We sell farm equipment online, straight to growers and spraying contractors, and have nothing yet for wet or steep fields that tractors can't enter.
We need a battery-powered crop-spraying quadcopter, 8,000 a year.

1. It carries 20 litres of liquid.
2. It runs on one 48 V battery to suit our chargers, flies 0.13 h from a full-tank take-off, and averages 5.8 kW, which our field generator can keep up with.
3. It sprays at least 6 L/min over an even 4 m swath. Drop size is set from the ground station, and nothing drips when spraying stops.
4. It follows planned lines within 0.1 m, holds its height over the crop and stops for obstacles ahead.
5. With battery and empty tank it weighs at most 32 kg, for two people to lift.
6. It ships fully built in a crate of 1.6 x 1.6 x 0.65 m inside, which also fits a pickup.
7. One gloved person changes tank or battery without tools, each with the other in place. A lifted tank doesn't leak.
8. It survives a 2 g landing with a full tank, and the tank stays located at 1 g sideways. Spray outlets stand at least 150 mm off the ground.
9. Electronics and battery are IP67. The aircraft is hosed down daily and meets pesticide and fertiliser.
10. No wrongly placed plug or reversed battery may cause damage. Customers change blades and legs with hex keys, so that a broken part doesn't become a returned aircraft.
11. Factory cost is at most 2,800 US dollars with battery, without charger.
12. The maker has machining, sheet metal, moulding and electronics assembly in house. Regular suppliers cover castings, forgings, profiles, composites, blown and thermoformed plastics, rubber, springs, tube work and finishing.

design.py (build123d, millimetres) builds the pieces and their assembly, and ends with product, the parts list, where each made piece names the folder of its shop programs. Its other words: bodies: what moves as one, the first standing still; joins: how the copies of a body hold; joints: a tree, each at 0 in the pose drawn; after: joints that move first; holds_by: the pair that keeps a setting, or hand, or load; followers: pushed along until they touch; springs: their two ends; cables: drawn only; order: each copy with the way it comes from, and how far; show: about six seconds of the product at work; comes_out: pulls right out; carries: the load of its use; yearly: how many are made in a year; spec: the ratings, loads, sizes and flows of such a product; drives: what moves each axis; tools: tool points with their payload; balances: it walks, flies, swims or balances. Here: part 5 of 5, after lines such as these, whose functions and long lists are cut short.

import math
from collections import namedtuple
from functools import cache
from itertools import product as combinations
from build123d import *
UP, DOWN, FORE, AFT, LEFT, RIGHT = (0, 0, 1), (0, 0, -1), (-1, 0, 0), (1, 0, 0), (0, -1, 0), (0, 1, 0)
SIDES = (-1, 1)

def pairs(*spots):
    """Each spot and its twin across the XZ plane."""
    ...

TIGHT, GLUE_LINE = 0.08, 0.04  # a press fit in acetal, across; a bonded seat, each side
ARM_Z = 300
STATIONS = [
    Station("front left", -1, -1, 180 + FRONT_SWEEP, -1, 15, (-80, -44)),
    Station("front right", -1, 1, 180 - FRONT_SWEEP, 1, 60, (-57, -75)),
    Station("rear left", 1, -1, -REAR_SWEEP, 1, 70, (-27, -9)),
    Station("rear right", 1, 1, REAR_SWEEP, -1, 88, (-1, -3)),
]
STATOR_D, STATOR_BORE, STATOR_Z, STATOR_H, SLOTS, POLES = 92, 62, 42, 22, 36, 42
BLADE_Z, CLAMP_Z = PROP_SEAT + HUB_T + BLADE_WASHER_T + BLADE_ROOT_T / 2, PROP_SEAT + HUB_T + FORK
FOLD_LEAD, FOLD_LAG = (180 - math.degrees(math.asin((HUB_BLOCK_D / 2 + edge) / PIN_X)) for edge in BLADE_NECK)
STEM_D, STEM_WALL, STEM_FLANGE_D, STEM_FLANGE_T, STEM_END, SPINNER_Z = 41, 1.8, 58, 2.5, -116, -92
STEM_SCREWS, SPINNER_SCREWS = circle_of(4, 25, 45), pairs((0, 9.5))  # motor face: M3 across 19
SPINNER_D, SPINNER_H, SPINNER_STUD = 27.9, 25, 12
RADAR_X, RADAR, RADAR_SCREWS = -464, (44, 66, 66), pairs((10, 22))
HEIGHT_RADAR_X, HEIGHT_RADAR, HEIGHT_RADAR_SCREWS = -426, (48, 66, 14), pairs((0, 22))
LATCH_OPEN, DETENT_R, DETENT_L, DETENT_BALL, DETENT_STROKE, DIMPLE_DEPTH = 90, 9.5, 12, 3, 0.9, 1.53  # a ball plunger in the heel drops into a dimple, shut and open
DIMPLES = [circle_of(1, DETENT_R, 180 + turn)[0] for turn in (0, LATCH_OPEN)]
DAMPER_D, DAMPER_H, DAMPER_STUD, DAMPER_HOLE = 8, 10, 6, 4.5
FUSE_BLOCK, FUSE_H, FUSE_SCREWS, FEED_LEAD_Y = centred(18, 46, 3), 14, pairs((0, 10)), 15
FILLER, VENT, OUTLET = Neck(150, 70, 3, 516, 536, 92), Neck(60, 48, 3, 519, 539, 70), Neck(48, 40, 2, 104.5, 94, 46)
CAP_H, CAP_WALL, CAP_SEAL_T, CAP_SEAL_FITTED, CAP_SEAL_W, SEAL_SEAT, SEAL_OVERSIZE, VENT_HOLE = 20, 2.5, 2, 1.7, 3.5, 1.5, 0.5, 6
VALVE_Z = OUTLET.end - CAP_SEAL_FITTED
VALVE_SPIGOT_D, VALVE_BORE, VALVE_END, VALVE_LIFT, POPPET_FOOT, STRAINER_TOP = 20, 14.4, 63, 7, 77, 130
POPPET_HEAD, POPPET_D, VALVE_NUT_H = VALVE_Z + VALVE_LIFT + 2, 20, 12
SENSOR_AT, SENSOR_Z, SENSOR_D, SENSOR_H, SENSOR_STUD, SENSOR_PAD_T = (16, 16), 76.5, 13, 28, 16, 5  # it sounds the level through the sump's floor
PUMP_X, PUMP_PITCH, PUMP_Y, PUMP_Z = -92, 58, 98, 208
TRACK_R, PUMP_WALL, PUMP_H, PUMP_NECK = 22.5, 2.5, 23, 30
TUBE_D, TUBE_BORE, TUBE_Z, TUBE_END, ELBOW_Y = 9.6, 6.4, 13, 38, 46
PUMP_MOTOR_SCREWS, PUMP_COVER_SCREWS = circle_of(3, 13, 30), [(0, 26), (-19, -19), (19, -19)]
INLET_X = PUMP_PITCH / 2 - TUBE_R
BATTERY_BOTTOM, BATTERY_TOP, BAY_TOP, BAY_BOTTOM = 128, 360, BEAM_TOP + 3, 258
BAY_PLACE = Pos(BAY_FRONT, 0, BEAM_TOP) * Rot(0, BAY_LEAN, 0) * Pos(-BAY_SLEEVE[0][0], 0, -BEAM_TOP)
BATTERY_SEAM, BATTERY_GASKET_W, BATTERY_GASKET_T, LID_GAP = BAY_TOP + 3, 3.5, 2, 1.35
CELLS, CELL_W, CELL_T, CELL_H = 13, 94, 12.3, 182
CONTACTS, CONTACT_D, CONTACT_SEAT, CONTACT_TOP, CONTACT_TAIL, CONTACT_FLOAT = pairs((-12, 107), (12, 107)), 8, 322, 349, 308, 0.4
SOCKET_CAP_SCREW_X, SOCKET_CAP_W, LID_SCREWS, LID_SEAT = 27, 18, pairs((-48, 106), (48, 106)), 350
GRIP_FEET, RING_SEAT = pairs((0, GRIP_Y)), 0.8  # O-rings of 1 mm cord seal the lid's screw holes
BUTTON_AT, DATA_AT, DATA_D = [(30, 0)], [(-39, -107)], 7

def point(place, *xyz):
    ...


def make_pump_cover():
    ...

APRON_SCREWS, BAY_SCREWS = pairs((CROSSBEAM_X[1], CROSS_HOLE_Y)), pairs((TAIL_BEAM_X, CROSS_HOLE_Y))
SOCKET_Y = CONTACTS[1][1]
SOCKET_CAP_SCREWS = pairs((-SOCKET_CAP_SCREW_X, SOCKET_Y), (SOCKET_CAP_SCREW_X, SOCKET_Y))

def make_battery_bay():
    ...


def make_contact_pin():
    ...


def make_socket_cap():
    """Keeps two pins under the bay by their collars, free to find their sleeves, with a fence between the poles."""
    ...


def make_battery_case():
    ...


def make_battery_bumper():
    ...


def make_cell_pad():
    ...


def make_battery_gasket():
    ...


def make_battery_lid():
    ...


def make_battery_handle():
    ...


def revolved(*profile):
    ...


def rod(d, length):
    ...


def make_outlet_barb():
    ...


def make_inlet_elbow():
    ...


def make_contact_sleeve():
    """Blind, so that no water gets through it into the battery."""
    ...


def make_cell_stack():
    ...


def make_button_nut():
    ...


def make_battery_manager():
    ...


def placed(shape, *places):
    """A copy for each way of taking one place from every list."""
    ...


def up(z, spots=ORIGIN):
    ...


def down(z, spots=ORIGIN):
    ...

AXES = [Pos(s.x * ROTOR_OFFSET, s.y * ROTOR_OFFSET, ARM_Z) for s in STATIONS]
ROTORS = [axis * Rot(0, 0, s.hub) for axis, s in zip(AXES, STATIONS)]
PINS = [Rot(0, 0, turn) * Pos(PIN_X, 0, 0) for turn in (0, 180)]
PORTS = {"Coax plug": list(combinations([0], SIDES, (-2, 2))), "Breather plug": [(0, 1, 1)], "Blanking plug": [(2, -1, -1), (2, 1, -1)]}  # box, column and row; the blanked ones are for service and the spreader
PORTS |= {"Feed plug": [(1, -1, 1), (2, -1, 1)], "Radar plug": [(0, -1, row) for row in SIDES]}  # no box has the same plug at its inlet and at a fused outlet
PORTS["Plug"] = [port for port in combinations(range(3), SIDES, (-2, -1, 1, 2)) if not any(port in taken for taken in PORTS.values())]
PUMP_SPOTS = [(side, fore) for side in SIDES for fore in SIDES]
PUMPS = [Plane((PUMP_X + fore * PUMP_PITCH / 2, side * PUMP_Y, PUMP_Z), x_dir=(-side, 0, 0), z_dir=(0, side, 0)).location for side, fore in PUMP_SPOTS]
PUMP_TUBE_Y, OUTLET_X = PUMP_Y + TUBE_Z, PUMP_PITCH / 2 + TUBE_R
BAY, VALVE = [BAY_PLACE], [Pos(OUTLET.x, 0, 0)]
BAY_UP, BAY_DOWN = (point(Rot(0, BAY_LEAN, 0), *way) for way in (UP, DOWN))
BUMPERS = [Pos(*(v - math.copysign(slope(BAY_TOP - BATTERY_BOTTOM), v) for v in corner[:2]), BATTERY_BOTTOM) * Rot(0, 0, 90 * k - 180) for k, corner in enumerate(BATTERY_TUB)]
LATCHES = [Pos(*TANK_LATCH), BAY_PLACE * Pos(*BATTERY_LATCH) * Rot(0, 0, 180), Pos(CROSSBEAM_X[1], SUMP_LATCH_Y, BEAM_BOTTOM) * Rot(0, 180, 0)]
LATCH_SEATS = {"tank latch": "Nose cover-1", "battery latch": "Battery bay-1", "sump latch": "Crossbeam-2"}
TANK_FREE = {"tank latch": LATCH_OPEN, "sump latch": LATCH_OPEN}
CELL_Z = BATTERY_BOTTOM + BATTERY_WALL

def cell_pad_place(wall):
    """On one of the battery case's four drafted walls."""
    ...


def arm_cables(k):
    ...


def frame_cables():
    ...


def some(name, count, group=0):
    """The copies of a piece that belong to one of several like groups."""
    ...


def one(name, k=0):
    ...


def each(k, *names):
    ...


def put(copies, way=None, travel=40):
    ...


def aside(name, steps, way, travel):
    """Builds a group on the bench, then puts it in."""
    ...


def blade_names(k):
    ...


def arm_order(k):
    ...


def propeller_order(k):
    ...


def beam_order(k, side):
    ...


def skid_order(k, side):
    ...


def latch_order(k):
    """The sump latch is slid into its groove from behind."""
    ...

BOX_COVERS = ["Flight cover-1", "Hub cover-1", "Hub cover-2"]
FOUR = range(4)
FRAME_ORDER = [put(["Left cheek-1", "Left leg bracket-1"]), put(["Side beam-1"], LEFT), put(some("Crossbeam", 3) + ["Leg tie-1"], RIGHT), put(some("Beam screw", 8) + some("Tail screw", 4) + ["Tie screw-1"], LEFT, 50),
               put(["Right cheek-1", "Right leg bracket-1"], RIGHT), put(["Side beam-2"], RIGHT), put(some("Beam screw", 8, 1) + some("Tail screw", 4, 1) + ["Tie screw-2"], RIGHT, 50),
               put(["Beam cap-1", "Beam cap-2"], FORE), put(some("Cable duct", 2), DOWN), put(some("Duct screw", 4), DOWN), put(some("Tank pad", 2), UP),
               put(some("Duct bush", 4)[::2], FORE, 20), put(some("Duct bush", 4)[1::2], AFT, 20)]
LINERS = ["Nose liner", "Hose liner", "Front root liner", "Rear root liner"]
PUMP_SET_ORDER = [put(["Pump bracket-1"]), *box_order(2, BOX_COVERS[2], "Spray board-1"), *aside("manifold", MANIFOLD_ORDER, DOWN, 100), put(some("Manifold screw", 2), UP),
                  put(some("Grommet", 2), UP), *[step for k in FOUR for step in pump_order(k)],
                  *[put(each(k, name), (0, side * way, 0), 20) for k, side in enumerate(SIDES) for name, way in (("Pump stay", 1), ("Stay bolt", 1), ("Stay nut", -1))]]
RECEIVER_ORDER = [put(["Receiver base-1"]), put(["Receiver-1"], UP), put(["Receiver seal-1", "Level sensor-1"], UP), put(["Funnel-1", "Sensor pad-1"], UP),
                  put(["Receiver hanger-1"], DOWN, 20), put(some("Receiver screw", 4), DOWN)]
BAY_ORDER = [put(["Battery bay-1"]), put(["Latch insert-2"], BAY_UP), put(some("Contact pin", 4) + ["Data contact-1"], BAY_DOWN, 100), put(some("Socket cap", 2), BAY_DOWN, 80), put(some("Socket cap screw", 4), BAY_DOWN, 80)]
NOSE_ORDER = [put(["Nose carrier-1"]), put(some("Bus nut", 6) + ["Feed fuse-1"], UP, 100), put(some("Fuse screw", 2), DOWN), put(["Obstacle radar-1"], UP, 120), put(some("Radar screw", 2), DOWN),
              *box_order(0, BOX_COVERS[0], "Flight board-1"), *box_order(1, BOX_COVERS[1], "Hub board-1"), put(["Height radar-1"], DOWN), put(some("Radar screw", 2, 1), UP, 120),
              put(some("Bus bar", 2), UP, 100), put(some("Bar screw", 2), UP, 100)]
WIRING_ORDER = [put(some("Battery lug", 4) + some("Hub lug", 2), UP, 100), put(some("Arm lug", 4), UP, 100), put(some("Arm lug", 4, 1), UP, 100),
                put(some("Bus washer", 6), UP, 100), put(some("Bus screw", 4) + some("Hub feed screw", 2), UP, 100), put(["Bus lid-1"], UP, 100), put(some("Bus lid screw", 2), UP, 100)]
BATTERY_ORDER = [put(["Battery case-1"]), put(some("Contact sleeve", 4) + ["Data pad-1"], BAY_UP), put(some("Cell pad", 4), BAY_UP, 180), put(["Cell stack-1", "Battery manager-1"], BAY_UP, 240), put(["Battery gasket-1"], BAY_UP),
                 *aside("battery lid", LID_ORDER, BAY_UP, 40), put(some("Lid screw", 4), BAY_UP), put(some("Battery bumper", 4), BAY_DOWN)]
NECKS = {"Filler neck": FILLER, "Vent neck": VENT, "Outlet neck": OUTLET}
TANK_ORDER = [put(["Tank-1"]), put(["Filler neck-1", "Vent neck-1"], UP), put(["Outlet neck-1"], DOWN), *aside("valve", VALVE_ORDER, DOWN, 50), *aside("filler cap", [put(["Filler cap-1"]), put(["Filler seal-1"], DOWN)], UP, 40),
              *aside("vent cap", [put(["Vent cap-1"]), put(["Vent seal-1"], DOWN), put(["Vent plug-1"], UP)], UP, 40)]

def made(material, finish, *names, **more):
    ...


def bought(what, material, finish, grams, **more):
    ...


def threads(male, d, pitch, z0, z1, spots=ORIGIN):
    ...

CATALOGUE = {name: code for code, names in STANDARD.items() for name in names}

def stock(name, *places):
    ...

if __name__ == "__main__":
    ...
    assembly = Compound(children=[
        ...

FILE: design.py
        *placed(make_inlet_elbow(), [Pos(PUMP_X + fore * INLET_X, side * PUMP_TUBE_Y, PUMP_Z + TUBE_END) * Rot(0, 0, 90 + 90 * side) for side, fore in PUMP_SPOTS]),  # Inlet elbow
        *placed(make_outlet_barb(), [Pos(PUMP_X + fore * OUTLET_X, side * PUMP_TUBE_Y, PUMP_Z + TUBE_END) for side, fore in PUMP_SPOTS]),  # Outlet barb
        *placed(make_pump_cover(), PUMPS, up(PUMP_H)),  # Pump cover
        *stock("Pump cover screw", PUMPS, up(PUMP_H + PUMP_WALL, PUMP_COVER_SCREWS)),  # Pump cover screw
        *placed(make_battery_bay(), BAY),  # Battery bay
        *stock("Bay screw", up(BAY_TOP, APRON_SCREWS) + [BAY_PLACE * seat for seat in up(BAY_TOP, BAY_SCREWS)]),  # Bay screw
        *placed(make_contact_pin(), BAY, up(0, CONTACTS)),  # Contact pin
        *placed(make_socket_cap(), BAY, up(CONTACT_SEAT - 2, pairs((0, SOCKET_Y)))),  # Socket cap
        *stock("Socket cap screw", BAY, down(CONTACT_SEAT - 5, SOCKET_CAP_SCREWS)),  # Socket cap screw
        *placed(rod(DATA_D - 2 * GLUE_LINE, 12), BAY, down(BAY_TOP, DATA_AT)),  # Data contact
        *placed(make_battery_case(), BAY),  # Battery case
        *placed(make_battery_bumper(), BAY, BUMPERS),  # Battery bumper
        *placed(make_contact_sleeve(), BAY, up(BAY_TOP + 1.5, CONTACTS)),  # Contact sleeve
        *placed(rod(DATA_D - 2 * GLUE_LINE, 8), BAY, up(BAY_TOP, DATA_AT)),  # Data pad
        *placed(make_cell_stack(), BAY, up(CELL_Z)),  # Cell stack
        *placed(make_cell_pad(), BAY, [cell_pad_place(wall) for wall in FOUR]),  # Cell pad
        *placed(make_battery_manager(), BAY, up(CELL_Z + CELL_H)),  # Battery manager
        *placed(make_battery_gasket(), BAY, up(BATTERY_SEAM)),  # Battery gasket
        *placed(make_battery_lid(), BAY),  # Battery lid
        *stock("Lid screw", BAY, up(LID_SEAT + 2.5, LID_SCREWS)),  # Lid screw
        *stock("Lid screw seal", BAY, up(LID_SEAT + RING_SEAT / 2, LID_SCREWS)),  # Lid screw seal
        *placed(make_battery_handle(), BAY, up(BATTERY_TOP)),  # Battery handle
        *stock("Handle screw", BAY, down(BATTERY_TOP - 3, GRIP_FEET)),  # Handle screw
        *stock("Handle seal", BAY, up(BATTERY_TOP - RING_SEAT / 2, GRIP_FEET)),  # Handle seal
        *placed(revolved((0, -16), (6, -16), (6, 0), (7, 0), (6.5, 1.5), (0, 1.5)), BAY, up(BATTERY_TOP, BUTTON_AT)),  # Battery button
        *placed(make_button_nut(), BAY, down(BATTERY_TOP - 3, BUTTON_AT)),  # Button nut
    ])

RED, BLACK, GREY, CREAM = "#e0222c plastic", "#1d1e20 plastic", "#3d434c plastic", "#f4efd0 plastic"
STATOR = "frameless brushless outrunner motor stator 92 x 22, 36 slots, 80 KV, 48 V, 1.8 kW, 6.5 N m, varnished"
SPINNER = "potted brushless atomizer motor 28 x 25, 48 V 90 W, 400 KV, M6 shaft, IP67"
PUMP_MOTOR = "brushless planetary gear motor 32 mm, 48 V 25 W, 14:1, 600 rpm, 0.3 N m, with driver and Hall sensors"
PACK = "lithium polymer battery 13S, 48 V 18 Ah, with protection board, fuse, switch and thermistor"
DETENT = "ball plunger M5 x 12, slot, stainless, 6 to 12 N"

product = {
    "name": "Crop-spraying quadcopter, 20 litres",
    "yearly": 8000,
    "pieces": {
        **made("aluminium 6063-T6", "black anodised", "Side beam", "Crossbeam", "Leg socket"),
        **made("aluminium 6061-T6", "black anodised", "Front arm", "Rear arm", "Propeller hub", "Propeller clamp", "Battery handle", "Leg tie", "Blade bush"),
        **made("aluminium 6061-T6", "black paint", "Left skid", "Right skid"),
        **made("aluminium 6061-T6", "aluminium", "Bearing spacer", "Inner spacer"),
        **made("aluminium 5052-H32", "black anodised", "Pump bracket", "Pump stay", "Receiver hanger", "Box floor"),
        **made("aluminium A380", "black paint", "Left cheek", "Right cheek", "Left leg bracket", "Right leg bracket", "Front clamp A", "Front clamp B", "Rear clamp A", "Rear clamp B"),
        **made("aluminium A380", "aluminium", "Motor mount", "Mount cap", "Motor base", "ESC case", "Flight cover"),
        **made("aluminium A380", "#e0222c paint", "Motor bell"),
        **made("stainless steel 420", "stainless steel", "Motor shaft"),
        **made("stainless steel 304", "stainless steel", "Vent screen", "Feed tube", "Valve spring"),  # the spring of hard-drawn wire
        **made("copper", "tin", "Bus bar"),
        **made("brass C360", "gold", "Contact pin"),
        **made("ASA", RED, "Nose cover", "Pod upper", "Pod lower"),
        **made("ASA", BLACK, "Antenna mast", "Aerial sheath", "Beam cap"),
        **made("ASA", "#33363a plastic", "Left fairing", "Right fairing"),
        **made("PC", "#2c2f33 plastic", "Lamp lens"),
        **made("PA6-GF30", GREY, "Blade CCW", "Blade CW"),
        **made("PA6-GF30", BLACK, "Atomizer stem", "Pump housing", "Pump cover", "Latch", "Tank guide"),
        **made("PA6-GF30 V0", BLACK, "Nose carrier", "Battery bay", "Socket cap", "Hub cover", "Bus lid"),
        **made("PC-ABS V0", "#2a2c2f plastic", "Battery case", "Battery lid"),
        **made("acetal (POM)", BLACK, "Spray disc", "Manifold", "Funnel"),
        **made("acetal (POM)", "white plastic", "Roller carrier", "Pump roller"),
        **made("HDPE", CREAM, "Tank"),
        **{name: made("HDPE", CREAM, name, threads=threads(True, neck.d, neck.pitch, -1, -abs(neck.end - neck.collar)))[name] for name, neck in NECKS.items()},
        **made("PP", CREAM, "Filler cap", threads=threads(False, FILLER.d, FILLER.pitch, 0, -CAP_H)),
        **made("PP", CREAM, "Vent cap", threads=threads(False, VENT.d, VENT.pitch, 0, -CAP_H)),
        **made("PP", BLACK, "Valve body", threads=threads(False, OUTLET.d, OUTLET.pitch, VALVE_Z, VALVE_Z + VALVE_NUT_H)),
        **made("PP", BLACK, "Receiver", "Receiver base", "Strainer", "Poppet"),
        **made("PVC", BLACK, "Cable duct"),
        **made("rubber EPDM", "black rubber", "Skid sleeve", "Tank pad", "Duct bush", "Battery bumper", "Sensor pad"),
        **made("foam", "black rubber", "Box gasket", "Battery gasket", "Cell pad"),  # closed-cell EPDM
        **made("rubber FKM", "black rubber", "Filler seal", "Vent seal", "Outlet seal"),
        **made("silicone", "grey rubber", "Thermal pad"),
        **made("FR4", "green plastic", "ESC board", "Lamp board", "Flight board", "Hub board", "Spray board"),
        **{name: {"bought": code} | ({"finish": "zinc steel"} if name.endswith(("screw", "bolt", "nut")) else {}) for name, code in CATALOGUE.items()},
        "Stator core": bought(STATOR, "electrical steel", "grey steel", 310),
        "Stator winding": bought(STATOR, "copper", "copper", 250),
        "Magnet ring": bought("frameless brushless outrunner motor rotor 100 x 24, 42 magnets on a steel yoke", "steel and NdFeB", "nickel", 175),
        "Bore circlip": bought("bore circlip DIN 472 32 x 1.2, groove 33.7 x 1.3", "spring steel", "blackened spring steel", 2.3, flexible=True),
        "Shaft circlip": bought("shaft circlip DIN 471 15 x 1, groove 14.3 x 1.1", "spring steel", "blackened spring steel", 0.7, flexible=True),
        "Shaft shim": bought("shim ring 15 x 21 x 1, steel, DIN 988", "steel", "zinc steel", 1.3),  # chosen at assembly to take up the end play
        "Root washer": bought("thick washer DIN 7349 M5, 5.3 x 15 x 2", "steel", "zinc steel", 2.4),
        "Bus washer": bought("spring lock washer M6, DIN 127 B, 6.1 x 11.8 x 1.6", "zinc steel", "zinc steel", 0.86),
        "Blade bolt": bought("shoulder screw 8 x 20, M6, ISO 7379, 12.9", "alloy steel 12.9", "blackened steel", 15.1, threads=threads(True, 6, 1, -2.6, -11)),
        "Latch screw": bought("low-head shoulder screw 5 x 5, M4, stainless", "stainless steel 304", "stainless steel", 2.4, threads=threads(True, 4, 0.7, -1.4, -6)),
        "Latch washer": bought("wave spring washer 5.3 x 9 x 0.25, 20 N", "stainless spring steel 301", "bright steel", 0.1, flexible=True),
        "Detent body": bought(DETENT, "stainless steel 303", "stainless steel", 1.4, threads=threads(True, 5, 0.8, 0, DETENT_L)),
        "Detent ball": bought(DETENT, "stainless steel 420", "hardened steel", 0.11),
        "Blade washer": bought("ptfe thrust shim 8.4 x 24 x 0.5", "PTFE", BLACK, 1.1),
        "Atomizer motor stator": bought(SPINNER, "copper on silicon steel", "copper", 29.7, threads=threads(False, 3, 0.5, 0, 3.5, SPINNER_SCREWS)),
        "Atomizer motor rotor": bought(SPINNER, "aluminium and steel", "black anodised", 23.3, threads=threads(True, 6, 1, SPINNER_H, SPINNER_H + SPINNER_STUD)),
        "Pump motor": bought(PUMP_MOTOR, "steel", "black paint", 190, threads=threads(False, 3, 0.5, 0, -7, PUMP_MOTOR_SCREWS)),
        "Pump motor shaft": bought(PUMP_MOTOR, "stainless steel", "stainless steel", 8),
        "Pump tube": bought("peristaltic pump tube 6.4 x 9.6", "silicone", "#e6d9a8 rubber", 6, flexible=True, tube=TUBE_D),
        "Inlet elbow": bought("barbed reducing elbow 6.4 to 5 mm", "PP", BLACK, 1),
        "Outlet barb": bought("barbed reducing connector 6.4 to 5 mm", "PP", BLACK, 0.5),
        "Hose tail": bought("hose barb fitting M10x1, hose 6 mm, straight, brass", "brass", "brass", 13.8, threads=threads(True, 10, 1, -1, -8)),
        "Suction tail": bought("hose barb fitting G1/4, hose 9 mm, straight, brass", "brass", "brass", 22.3, threads=threads(True, 13.157, 1.337, -1.337, -8)),
        "Manifold plug": bought("screw plug DIN908 M10x1, stainless, hexagon socket 5", "stainless steel 304", "stainless steel", 7.3, threads=threads(True, 10, 1, -1.5, -8)),
        "Receiver seal": bought("lip seal 20 x 30 x 7, FKM", "rubber FKM", "black rubber", 5),
        "Level sensor": bought("ultrasonic through-wall level sensor, 30 to 1000 mm, 5 V, M10x1 stud, IP67", "PBT", "black plastic", 14, threads=threads(True, 10, 1, 0, -SENSOR_STUD)),
        "Vent plug": bought("duckbill air-inlet valve for a 6 mm hole", "silicone", "#f4efd0 rubber", 0.6, flexible=True),
        "Grommet": bought("rubber grommet for a 16 mm hole, 16 x 12, 2 mm panel", "rubber", "black rubber", 1.44, flexible=True),
        "Phase grommet": bought("rubber grommet for a 7 mm hole, 7 x 5, 3 mm panel", "silicone", "black rubber", 0.3, flexible=True),
        "Phase pin": bought("5 mm bullet pin with a sleeved solder tail, 100 A", "brass", "gold", 4),
        "Phase socket": bought("5 mm bullet socket for a circuit board, sleeved, 100 A", "brass", BLACK, 4),
        "ESC potting": bought("two-part silicone potting compound, thermally conductive", "silicone", "grey rubber", 24),
        "Atomizer socket": bought("sealed three-way snap-in panel socket 8 mm, 60 V 4 A, keyed, IP67", "TPU", BLACK, 3),
        "Atomizer plug": bought("sealed three-way snap-in cable plug 8 mm, 60 V 4 A, keyed, IP67", "TPU", BLACK, 2),
        "Coax bush": bought("push-in cable bush for a 6 mm hole", "PA6", BLACK, 0.1),
        "Damper": bought("silicone gel buffer mount 8 x 10 M3, stud 6 mm and tapped hole, 1 N/mm", "silicone and stainless steel", "grey rubber", 1.6,
                         threads=threads(False, 3, 0.5, 0, DAMPER_HOLE) + threads(True, 3, 0.5, DAMPER_H, DAMPER_H + DAMPER_STUD)),
        "Feed fuse": bought("sealed fuse holder with a 10 A 58 V blade fuse and a through terminal, IP67", "PA6", BLACK, 14, threads=threads(False, 3, 0.5, 0, 7, FUSE_SCREWS)),
        **{name: bought("grommet edging strip, 1 mm, self-adhesive, cut to length", "rubber EPDM", "black rubber", 1, flexible=True) for name in LINERS},
        "Battery lug": bought("ring terminal with heat-shrink sleeve 10 mm2, M6", "copper, tinned", "tin", 3.6),
        "Arm lug": bought("ring terminal with heat-shrink sleeve 6 mm2, M6", "copper, tinned", "tin", 2.1),
        "Hub lug": bought("ring terminal with heat-shrink sleeve 1 mm2, M6", "copper, tinned", "tin", 0.9),
        "Capacitor pack": bought("low-ESR capacitor pack for a speed controller, 2 x 470 uF 63 V, sleeved", "aluminium", BLACK, 10),
        "Plug": bought("sealed eight-way cable plug 12 mm, 2 mm pitch, 3 A a pin, IP67", "TPU", BLACK, 4),
        "Feed plug": bought("sealed six-way cable plug 12 mm, 2 mm pitch, 3 A a pin, IP67", "TPU", BLACK, 4),
        "Radar plug": bought("sealed four-way cable plug 12 mm, 2 mm pitch, 3 A a pin, IP67", "TPU", BLACK, 4),
        "Coax plug": bought("sealed coaxial cable plug 12 mm, MMCX, IP67", "TPU", BLACK, 4),
        "Skid plug": bought("ribbed end plug for tube 22 x 2", "LDPE", BLACK, 1.5),
        "Blanking plug": bought("blanking plug for a 12 mm hole", "TPU", BLACK, 1),
        "Breather plug": bought("breather vent with an ePTFE membrane for a 12 mm hole, IP67", "TPU", BLACK, 1),
        "Obstacle radar": bought("obstacle radar module 24 GHz, 24 V 4 W, CAN, IP67", "PC", BLACK, 190, threads=threads(False, 3, 0.5, 0, 7, RADAR_SCREWS)),
        "Height radar": bought("radar altimeter module 24 GHz, 24 V 2 W, CAN, IP67", "PC", BLACK, 60, threads=threads(False, 3, 0.5, 0, -7, HEIGHT_RADAR_SCREWS)),
        "RTK antenna": bought("helical GNSS antenna element L1/L2, 3.3 V", "copper on PC", "copper", 12),
        "Radio aerial": bought("sleeve dipole antenna element 868 MHz", "brass", "brass", 6),
        "Cell stack": bought(PACK, "lithium polymer cells", "aluminium", 5450),
        "Battery manager": bought(PACK, "FR4", "green plastic", 190),
        "Contact sleeve": bought("8 mm bullet socket with contact band, 150 A", "brass", "gold", 7),
        "Data contact": bought("spring-pin connector, 3 ways, 7 mm round", "PA6", BLACK, 1),
        "Data pad": bought("target for a spring-pin connector, 3 ways, 7 mm round", "PA6", BLACK, 1),
        "Battery button": bought("push button 12 mm, momentary, flush, 2 A, IP67", "stainless steel 304", "stainless steel", 8, threads=threads(True, 12, 0.75, -1, -10)),
        "Button nut": bought("panel nut M12x0.75, 14 across flats", "brass", "nickel", 1.2, threads=threads(False, 12, 0.75, 0, 2.5)),
    },
    "bodies": {
        "frame": ["Side beam-1"],
        **{f"{s.name} rotor": each(k, "Motor bell", "Magnet ring", "Motor shaft", "Inner spacer", "Shaft shim", "Shaft circlip", "Propeller hub", "Propeller clamp")
           + some("Bearing inner ring", 2, k) + some("Propeller screw", 4, k) + some("Blade bolt", 2, k) + some("Blade washer", 4, k) for k, s in enumerate(STATIONS)},
        **{f"{s.name} blade {n + 1}": [blade, one("Blade bush", 2 * k + n)] for k, s in enumerate(STATIONS) for n, blade in enumerate(blade_names(k))},
        **{f"{s.name} disc": each(k, "Atomizer motor rotor", "Spray disc", "Disc nut") for k, s in enumerate(STATIONS)},
        **{f"pump {k + 1}": each(k, "Pump motor shaft") + some("Roller carrier", 2, k) + some("Roller pin", 3, k) + some("Pump roller", 3, k) for k in FOUR},  # each roller also turns on its pin
        "tank": each(0, "Tank", *NECKS, "Vent cap", "Vent seal", "Vent plug", "Valve body", "Outlet seal", "Strainer", "Valve spring"),
        "filler cap": each(0, "Filler cap", "Filler seal"),
        "poppet": each(0, "Poppet", "Valve ring"),
        "battery": each(0, "Battery case", "Cell stack", "Battery manager", "Battery gasket", "Battery lid", "Battery handle", "Battery button", "Button nut", "Data pad")
        + some("Contact sleeve", 4) + some("Battery bumper", 4) + some("Cell pad", 4) + some("Lid screw", 4) + some("Lid screw seal", 4) + some("Handle screw", 2) + some("Handle seal", 2),
        **{name: each(k, "Latch", "Detent body") for k, name in enumerate(LATCH_SEATS)},
        **{f"{name} ball": each(k, "Detent ball") for k, name in enumerate(LATCH_SEATS)},
    },
    "joins": [
        *[[*each(k, *pair), how] for k in FOUR for *pair, how in [("Stator core", "Motor base", "glue"), ("Magnet ring", "Motor bell", "glue"), ("Motor shaft", "Motor bell", "press"), ("Capacitor pack", "ESC potting", "glue"),
                                                                 ("ESC potting", "ESC case", "glue"), ("Atomizer socket", "ESC case", "glue"), ("Atomizer plug", "Atomizer socket", "press"),
                                                                 ("Thermal pad", "ESC case", "glue"), ("Feed tube", "Atomizer stem", "glue"), ("Inlet elbow", "Pump tube", "press"), ("Outlet barb", "Pump tube", "press")]],
        *[[copy, one(host, k), how] for k in FOUR for name, host, how in [("Bearing inner ring", "Motor shaft", "press"), ("Vent screen", "Pod lower", "glue"), ("Roller carrier", "Pump motor shaft", "press")] for copy in some(name, 2, k)],
        *[[pin, carrier, "press"] for k in FOUR for pin in some("Roller pin", 3, k) for carrier in some("Roller carrier", 2, k)],
        *[[*each(k, *pair), how] for k in (0, 1) for *pair, how in [("RTK antenna", "Antenna mast", "glue"), ("Radio aerial", "Aerial sheath", "glue")]],
        *[[*each(k, name, "Side beam"), "glue"] for k in (0, 1) for name in ("Beam cap", *LINERS)],
        *[[bush, one("Cable duct", k), "glue"] for k in (0, 1) for bush in some("Duct bush", 2, k)],
        *[[copy, skid, "press"] for k, skid in enumerate(("Left skid-1", "Right skid-1")) for copy in some("Skid sleeve", 3, k) + some("Skid plug", 2, k)],
        *[[one(name, n), BOX_COVERS[box], "press"] for name, places in PORTS.items() for n, (box, *_) in enumerate(places)],  # pushed in and pulled out by hand
        *[[copy, one(host, k), "solder"] for k in FOUR for name, host in [("Phase pin", "Stator winding"), ("Phase socket", "ESC board")] for copy in some(name, 3, k)],
        *[[bush, blade, "glue"] for k in FOUR for blade, bush in zip(blade_names(k), some("Blade bush", 2, k))],
        *[[bush, one("Rear arm", k), "press"] for k in (0, 1) for bush in some("Coax bush", 2, k)],
        ["Latch insert-1", "Nose cover-1", "press"], ["Latch insert-2", "Battery bay-1", "press"],  # all inserts are knurled and set hot
        *[[contact, "Battery case-1", "glue"] for contact in some("Contact sleeve", 4) + ["Data pad-1"]], ["Data contact-1", "Battery bay-1", "glue"],  # potted
        ["Tank pad-1", "Side beam-2", "glue"], ["Tank pad-2", "Side beam-1", "glue"],  # self-adhesive
        ["Vent plug-1", "Vent cap-1", "press"], ["Valve ring-1", "Poppet-1", "press"], ["Filler seal-1", "Filler cap-1", "press"],
        *[[neck, "Tank-1", "weld"] for neck in each(0, *NECKS)],  # spun
        ["Strainer-1", "Valve body-1", "weld"],  # ultrasonic
        ["Receiver-1", "Receiver base-1", "weld"],  # hot plate
        ["Receiver seal-1", "Receiver-1", "press"], ["Funnel-1", "Receiver-1", "press"], ["Sensor pad-1", "Level sensor-1", "glue"],
        *[[copy, "Battery case-1", "glue"] for copy in some("Cell pad", 4) + some("Battery bumper", 4) + each(0, "Cell stack", "Battery gasket")], ["Battery manager-1", "Cell stack-1", "solder"],
    ],
    "joints": [
        *[{"name": f"{s.name} {what}", "type": "hinge", "on": "frame", "moves": f"{s.name} {what}", "at": point(axis, 0, 0, z), "axis": [0, 0, s.spin]}
          for what, z in (("rotor", STATOR_Z + STATOR_H / 2), ("disc", SPINNER_Z - SPINNER_H / 2)) for axis, s in zip(AXES, STATIONS)],
        *[{"name": f"{s.name} fold {n + 1}", "type": "hinge", "on": f"{s.name} rotor", "moves": f"{s.name} blade {n + 1}", "at": point(ROTORS[k] * PINS[n], 0, 0, BLADE_Z), "axis": UP,
           "range": [round(side * (FOLD_LEAD if side == s.spin else FOLD_LAG) - s.folds[n], 1) for side in SIDES], "after": {f"{s.name} fold {2 - n}": -s.folds[1 - n]}, "holds_by": "load"}
          for k, s in enumerate(STATIONS) for n in (0, 1)],  # the spinning rotor flings them straight
        *[{"name": f"pump {k + 1}", "type": "hinge", "on": "frame", "moves": f"pump {k + 1}", "at": point(PUMPS[k], 0, 0, 0), "axis": [0, -PUMP_SPOTS[k][1], 0]} for k in FOUR],  # forward: from inlet to outlet
        *[{"name": name, "type": "hinge", "on": "frame", "moves": name, "at": point(LATCHES[k], 0, 0, 0), "axis": list(Plane(LATCHES[k]).z_dir), "holds_by": [one("Detent ball", k), seat]} for k, (name, seat) in enumerate(LATCH_SEATS.items())],
        *[{"name": f"{name} ball", "type": "slide", "on": name, "moves": f"{name} ball", "at": point(latch, *DIMPLES[0], 0), "axis": list(Plane(latch).z_dir), "range": [0, DETENT_STROKE]} for name, latch in zip(LATCH_SEATS, LATCHES)],
        {"name": "tank lift", "type": "slide", "on": "frame", "moves": "tank", "at": [OUTLET.x, 0, ARM_Z], "axis": UP, "range": [0, 320], "comes_out": True, "holds_by": "hand", "after": TANK_FREE},
        {"name": "tank valve", "type": "slide", "on": "tank", "moves": "poppet", "at": [OUTLET.x, 0, VALVE_Z], "axis": UP, "range": [-VALVE_LIFT, 0]},
        {"name": "filler cap", "type": "screw", "on": "tank", "moves": "filler cap", "at": [FILLER.x, 0, FILLER.end], "axis": UP, "pitch": FILLER.pitch, "range": [0, 2400], "comes_out": True},
        {"name": "battery lift", "type": "slide", "on": "frame", "moves": "battery", "at": point(BAY_PLACE, 0, 0, ARM_Z), "axis": BAY_UP, "range": [0, 245], "comes_out": True, "holds_by": "hand", "after": {"battery latch": LATCH_OPEN}},
    ],
    "followers": [{"joint": "tank valve", "between": ["Poppet-1", "Receiver base-1"], "toward": -1},
                  *[{"joint": f"{name} ball", "between": [one("Detent ball", k), seat], "toward": -1} for k, (name, seat) in enumerate(LATCH_SEATS.items())]],
    "springs": [{"copy": "Valve spring-1", "from": ["poppet", [OUTLET.x, 0, POPPET_HEAD + 2]], "to": ["tank", [OUTLET.x, 0, STRAINER_TOP]]}],
    "drives": [
        *[{"joint": f"{s.name} rotor", "by": each(k, "Stator core", "Magnet ring"), "rated": 6.5, "peak": 11, "speed": 2900 * 6, "brake": False} for k, s in enumerate(STATIONS)],
        *[{"joint": f"{s.name} disc", "by": each(k, "Atomizer motor stator", "Atomizer motor rotor"), "rated": 0.045, "peak": 0.055, "speed": 15000 * 6, "brake": False} for k, s in enumerate(STATIONS)],
        *[{"joint": f"pump {k + 1}", "by": each(k, "Pump motor", "Pump motor shaft"), "rated": 0.3, "peak": 0.6, "speed": 600 * 6, "brake": False} for k in FOUR],
    ],
    "tools": [{"on": "Tank-1", "at": [0, 0, 380], "payload_kg": 20}],  # the liquid
    "balances": True,
    # Rails
    #   48 V, 120 A hovering and up to 300 A for seconds, a limit that the flight board keeps: battery (its button switches it off and so cuts all drives) - four contact pins - 10 mm2 pairs in the ducts - bus bars.
    #   48 V, 2.5 A and 4.7 A peak: middle of the bus bars - 10 A feed fuse - hub board, which fuses three branches: spray board 5 A, flight board 1 A, converter 1 A.
    #   24 V, 1 A: that converter, for the radars (0.25 A) and as the flight board's second feed. 12 V, 5 V and 3.3 V are made on the boards that use them.
    #   Every eight-way port has 48 V only on pins 1 and 2, ground on 3 and 4, data on 5 and 6, 24 V only on 7 and 5 V only on 8.
    #   The inlets of hub and spray board are six-way (48 V, 48 V, ground, ground, CAN) and the radar ports four-way (24 V, ground, CAN), so no feed can enter backward through a branch's fuse.
    # Loads
    #   Rotor motors, 30 A from the bus hovering, limited to 92 A in the phases by the shunt of the ESC board in each pod; a 6 mm2 pair from the bus bars, a CAN cable from the hub, three bullet pins.
    #   Atomizer motors, 48 V, 1.9 A and 2.3 A peak, and lamps, 12 V and 0.2 A: drivers on the ESC board; a three-core and a two-core lead, each with a plug outside the potting.
    #   Pump motors, 48 V, 0.55 A and 1.1 A peak, with their Hall sensors, and the level sensor: spray board, a fuse and a cable to each; one cable from the hub.
    #   Radars, RTK antennas and radio aerials: flight board, a cable or a coax with an MMCX plug to each; one cable from the hub. Battery data: hub to the spring pins.
    #   Liquid: strainer - tank valve - receiver - suction hose - manifold - four pumps - arm hoses - feed tubes - discs.
    # Hoses stand among the cables and end at the tips of their barbs; they are pushed right on and clipped
    "cables": [cable for k in FOUR for cable in arm_cables(k)] + frame_cables(),
    "order": [
        *FRAME_ORDER,
        *[step for k, side in enumerate(SIDES) for step in beam_order(k, side) + skid_order(k, side)],
        *[step for k in FOUR for step in arm_order(k)],
        *aside("pump set", PUMP_SET_ORDER, DOWN, 130), put(some("Bracket screw", 2), DOWN), put(["Stay screw-1"], RIGHT), put(["Stay screw-2"], LEFT),
        *aside("receiver", RECEIVER_ORDER, DOWN, 30), put(some("Hanger screw", 2), DOWN),
        *aside("bay", BAY_ORDER, BAY_UP, 130), put(some("Bay screw", 2), UP), put(some("Bay screw", 2, 1), BAY_UP),
        *aside("nose", NOSE_ORDER, UP, 130), put(some("Carrier screw", 2), UP), *WIRING_ORDER,
        put(["Left fairing-1", "Right fairing-1"], UP), put(some("Fairing screw", 4), UP, 100),
        *aside("nose cover", [put(["Nose cover-1"]), put(["Latch insert-1"], UP)], UP, 160), put(some("Cover screw", 4), DOWN, 160),
        *aside("tank", TANK_ORDER, UP, 400), *latch_order(0), *latch_order(2), *aside("battery", BATTERY_ORDER, BAY_UP, 260), *latch_order(1),
        *[step for k in FOUR for step in propeller_order(k)],
    ],
    "show": [
        {"move": {f"{s.name} fold {n + 1}": -fold for s in STATIONS for n, fold in enumerate(s.folds)}, "seconds": 1},
        {"move": {f"{s.name} rotor": 360 for s in STATIONS}, "seconds": 1.5, "steady": True},
        {"move": {**{f"{s.name} rotor": 2160 for s in STATIONS}, **{f"{s.name} disc": 3600 for s in STATIONS}, **{f"pump {k + 1}": 720 for k in FOUR}}, "seconds": 3.5, "steady": True},
    ],
    "carries": [{"on": ["Tank-1"], "newtons": 200}],
    "spec": {"grams": 25800,  # estimated: 19.3 kg empty and a 6.5 kg battery
             "volts": 48, "watts": 5800, "ip": 67, "run_hours": 0.13,  # boxes and battery are gasketed, the speed controllers potted; the pods drain
             "flows": [{"of": "water", "bar": 0.05, "in": [OUTLET.x, 0, STRAINER_TOP + 15], "out": [OUTLET.x + 5, 0, VALVE_END + 2], "open": {"tank valve": 0}, "shut": {**TANK_FREE, "tank lift": 30, "tank valve": -VALVE_LIFT}, "bore": 1}]},
}
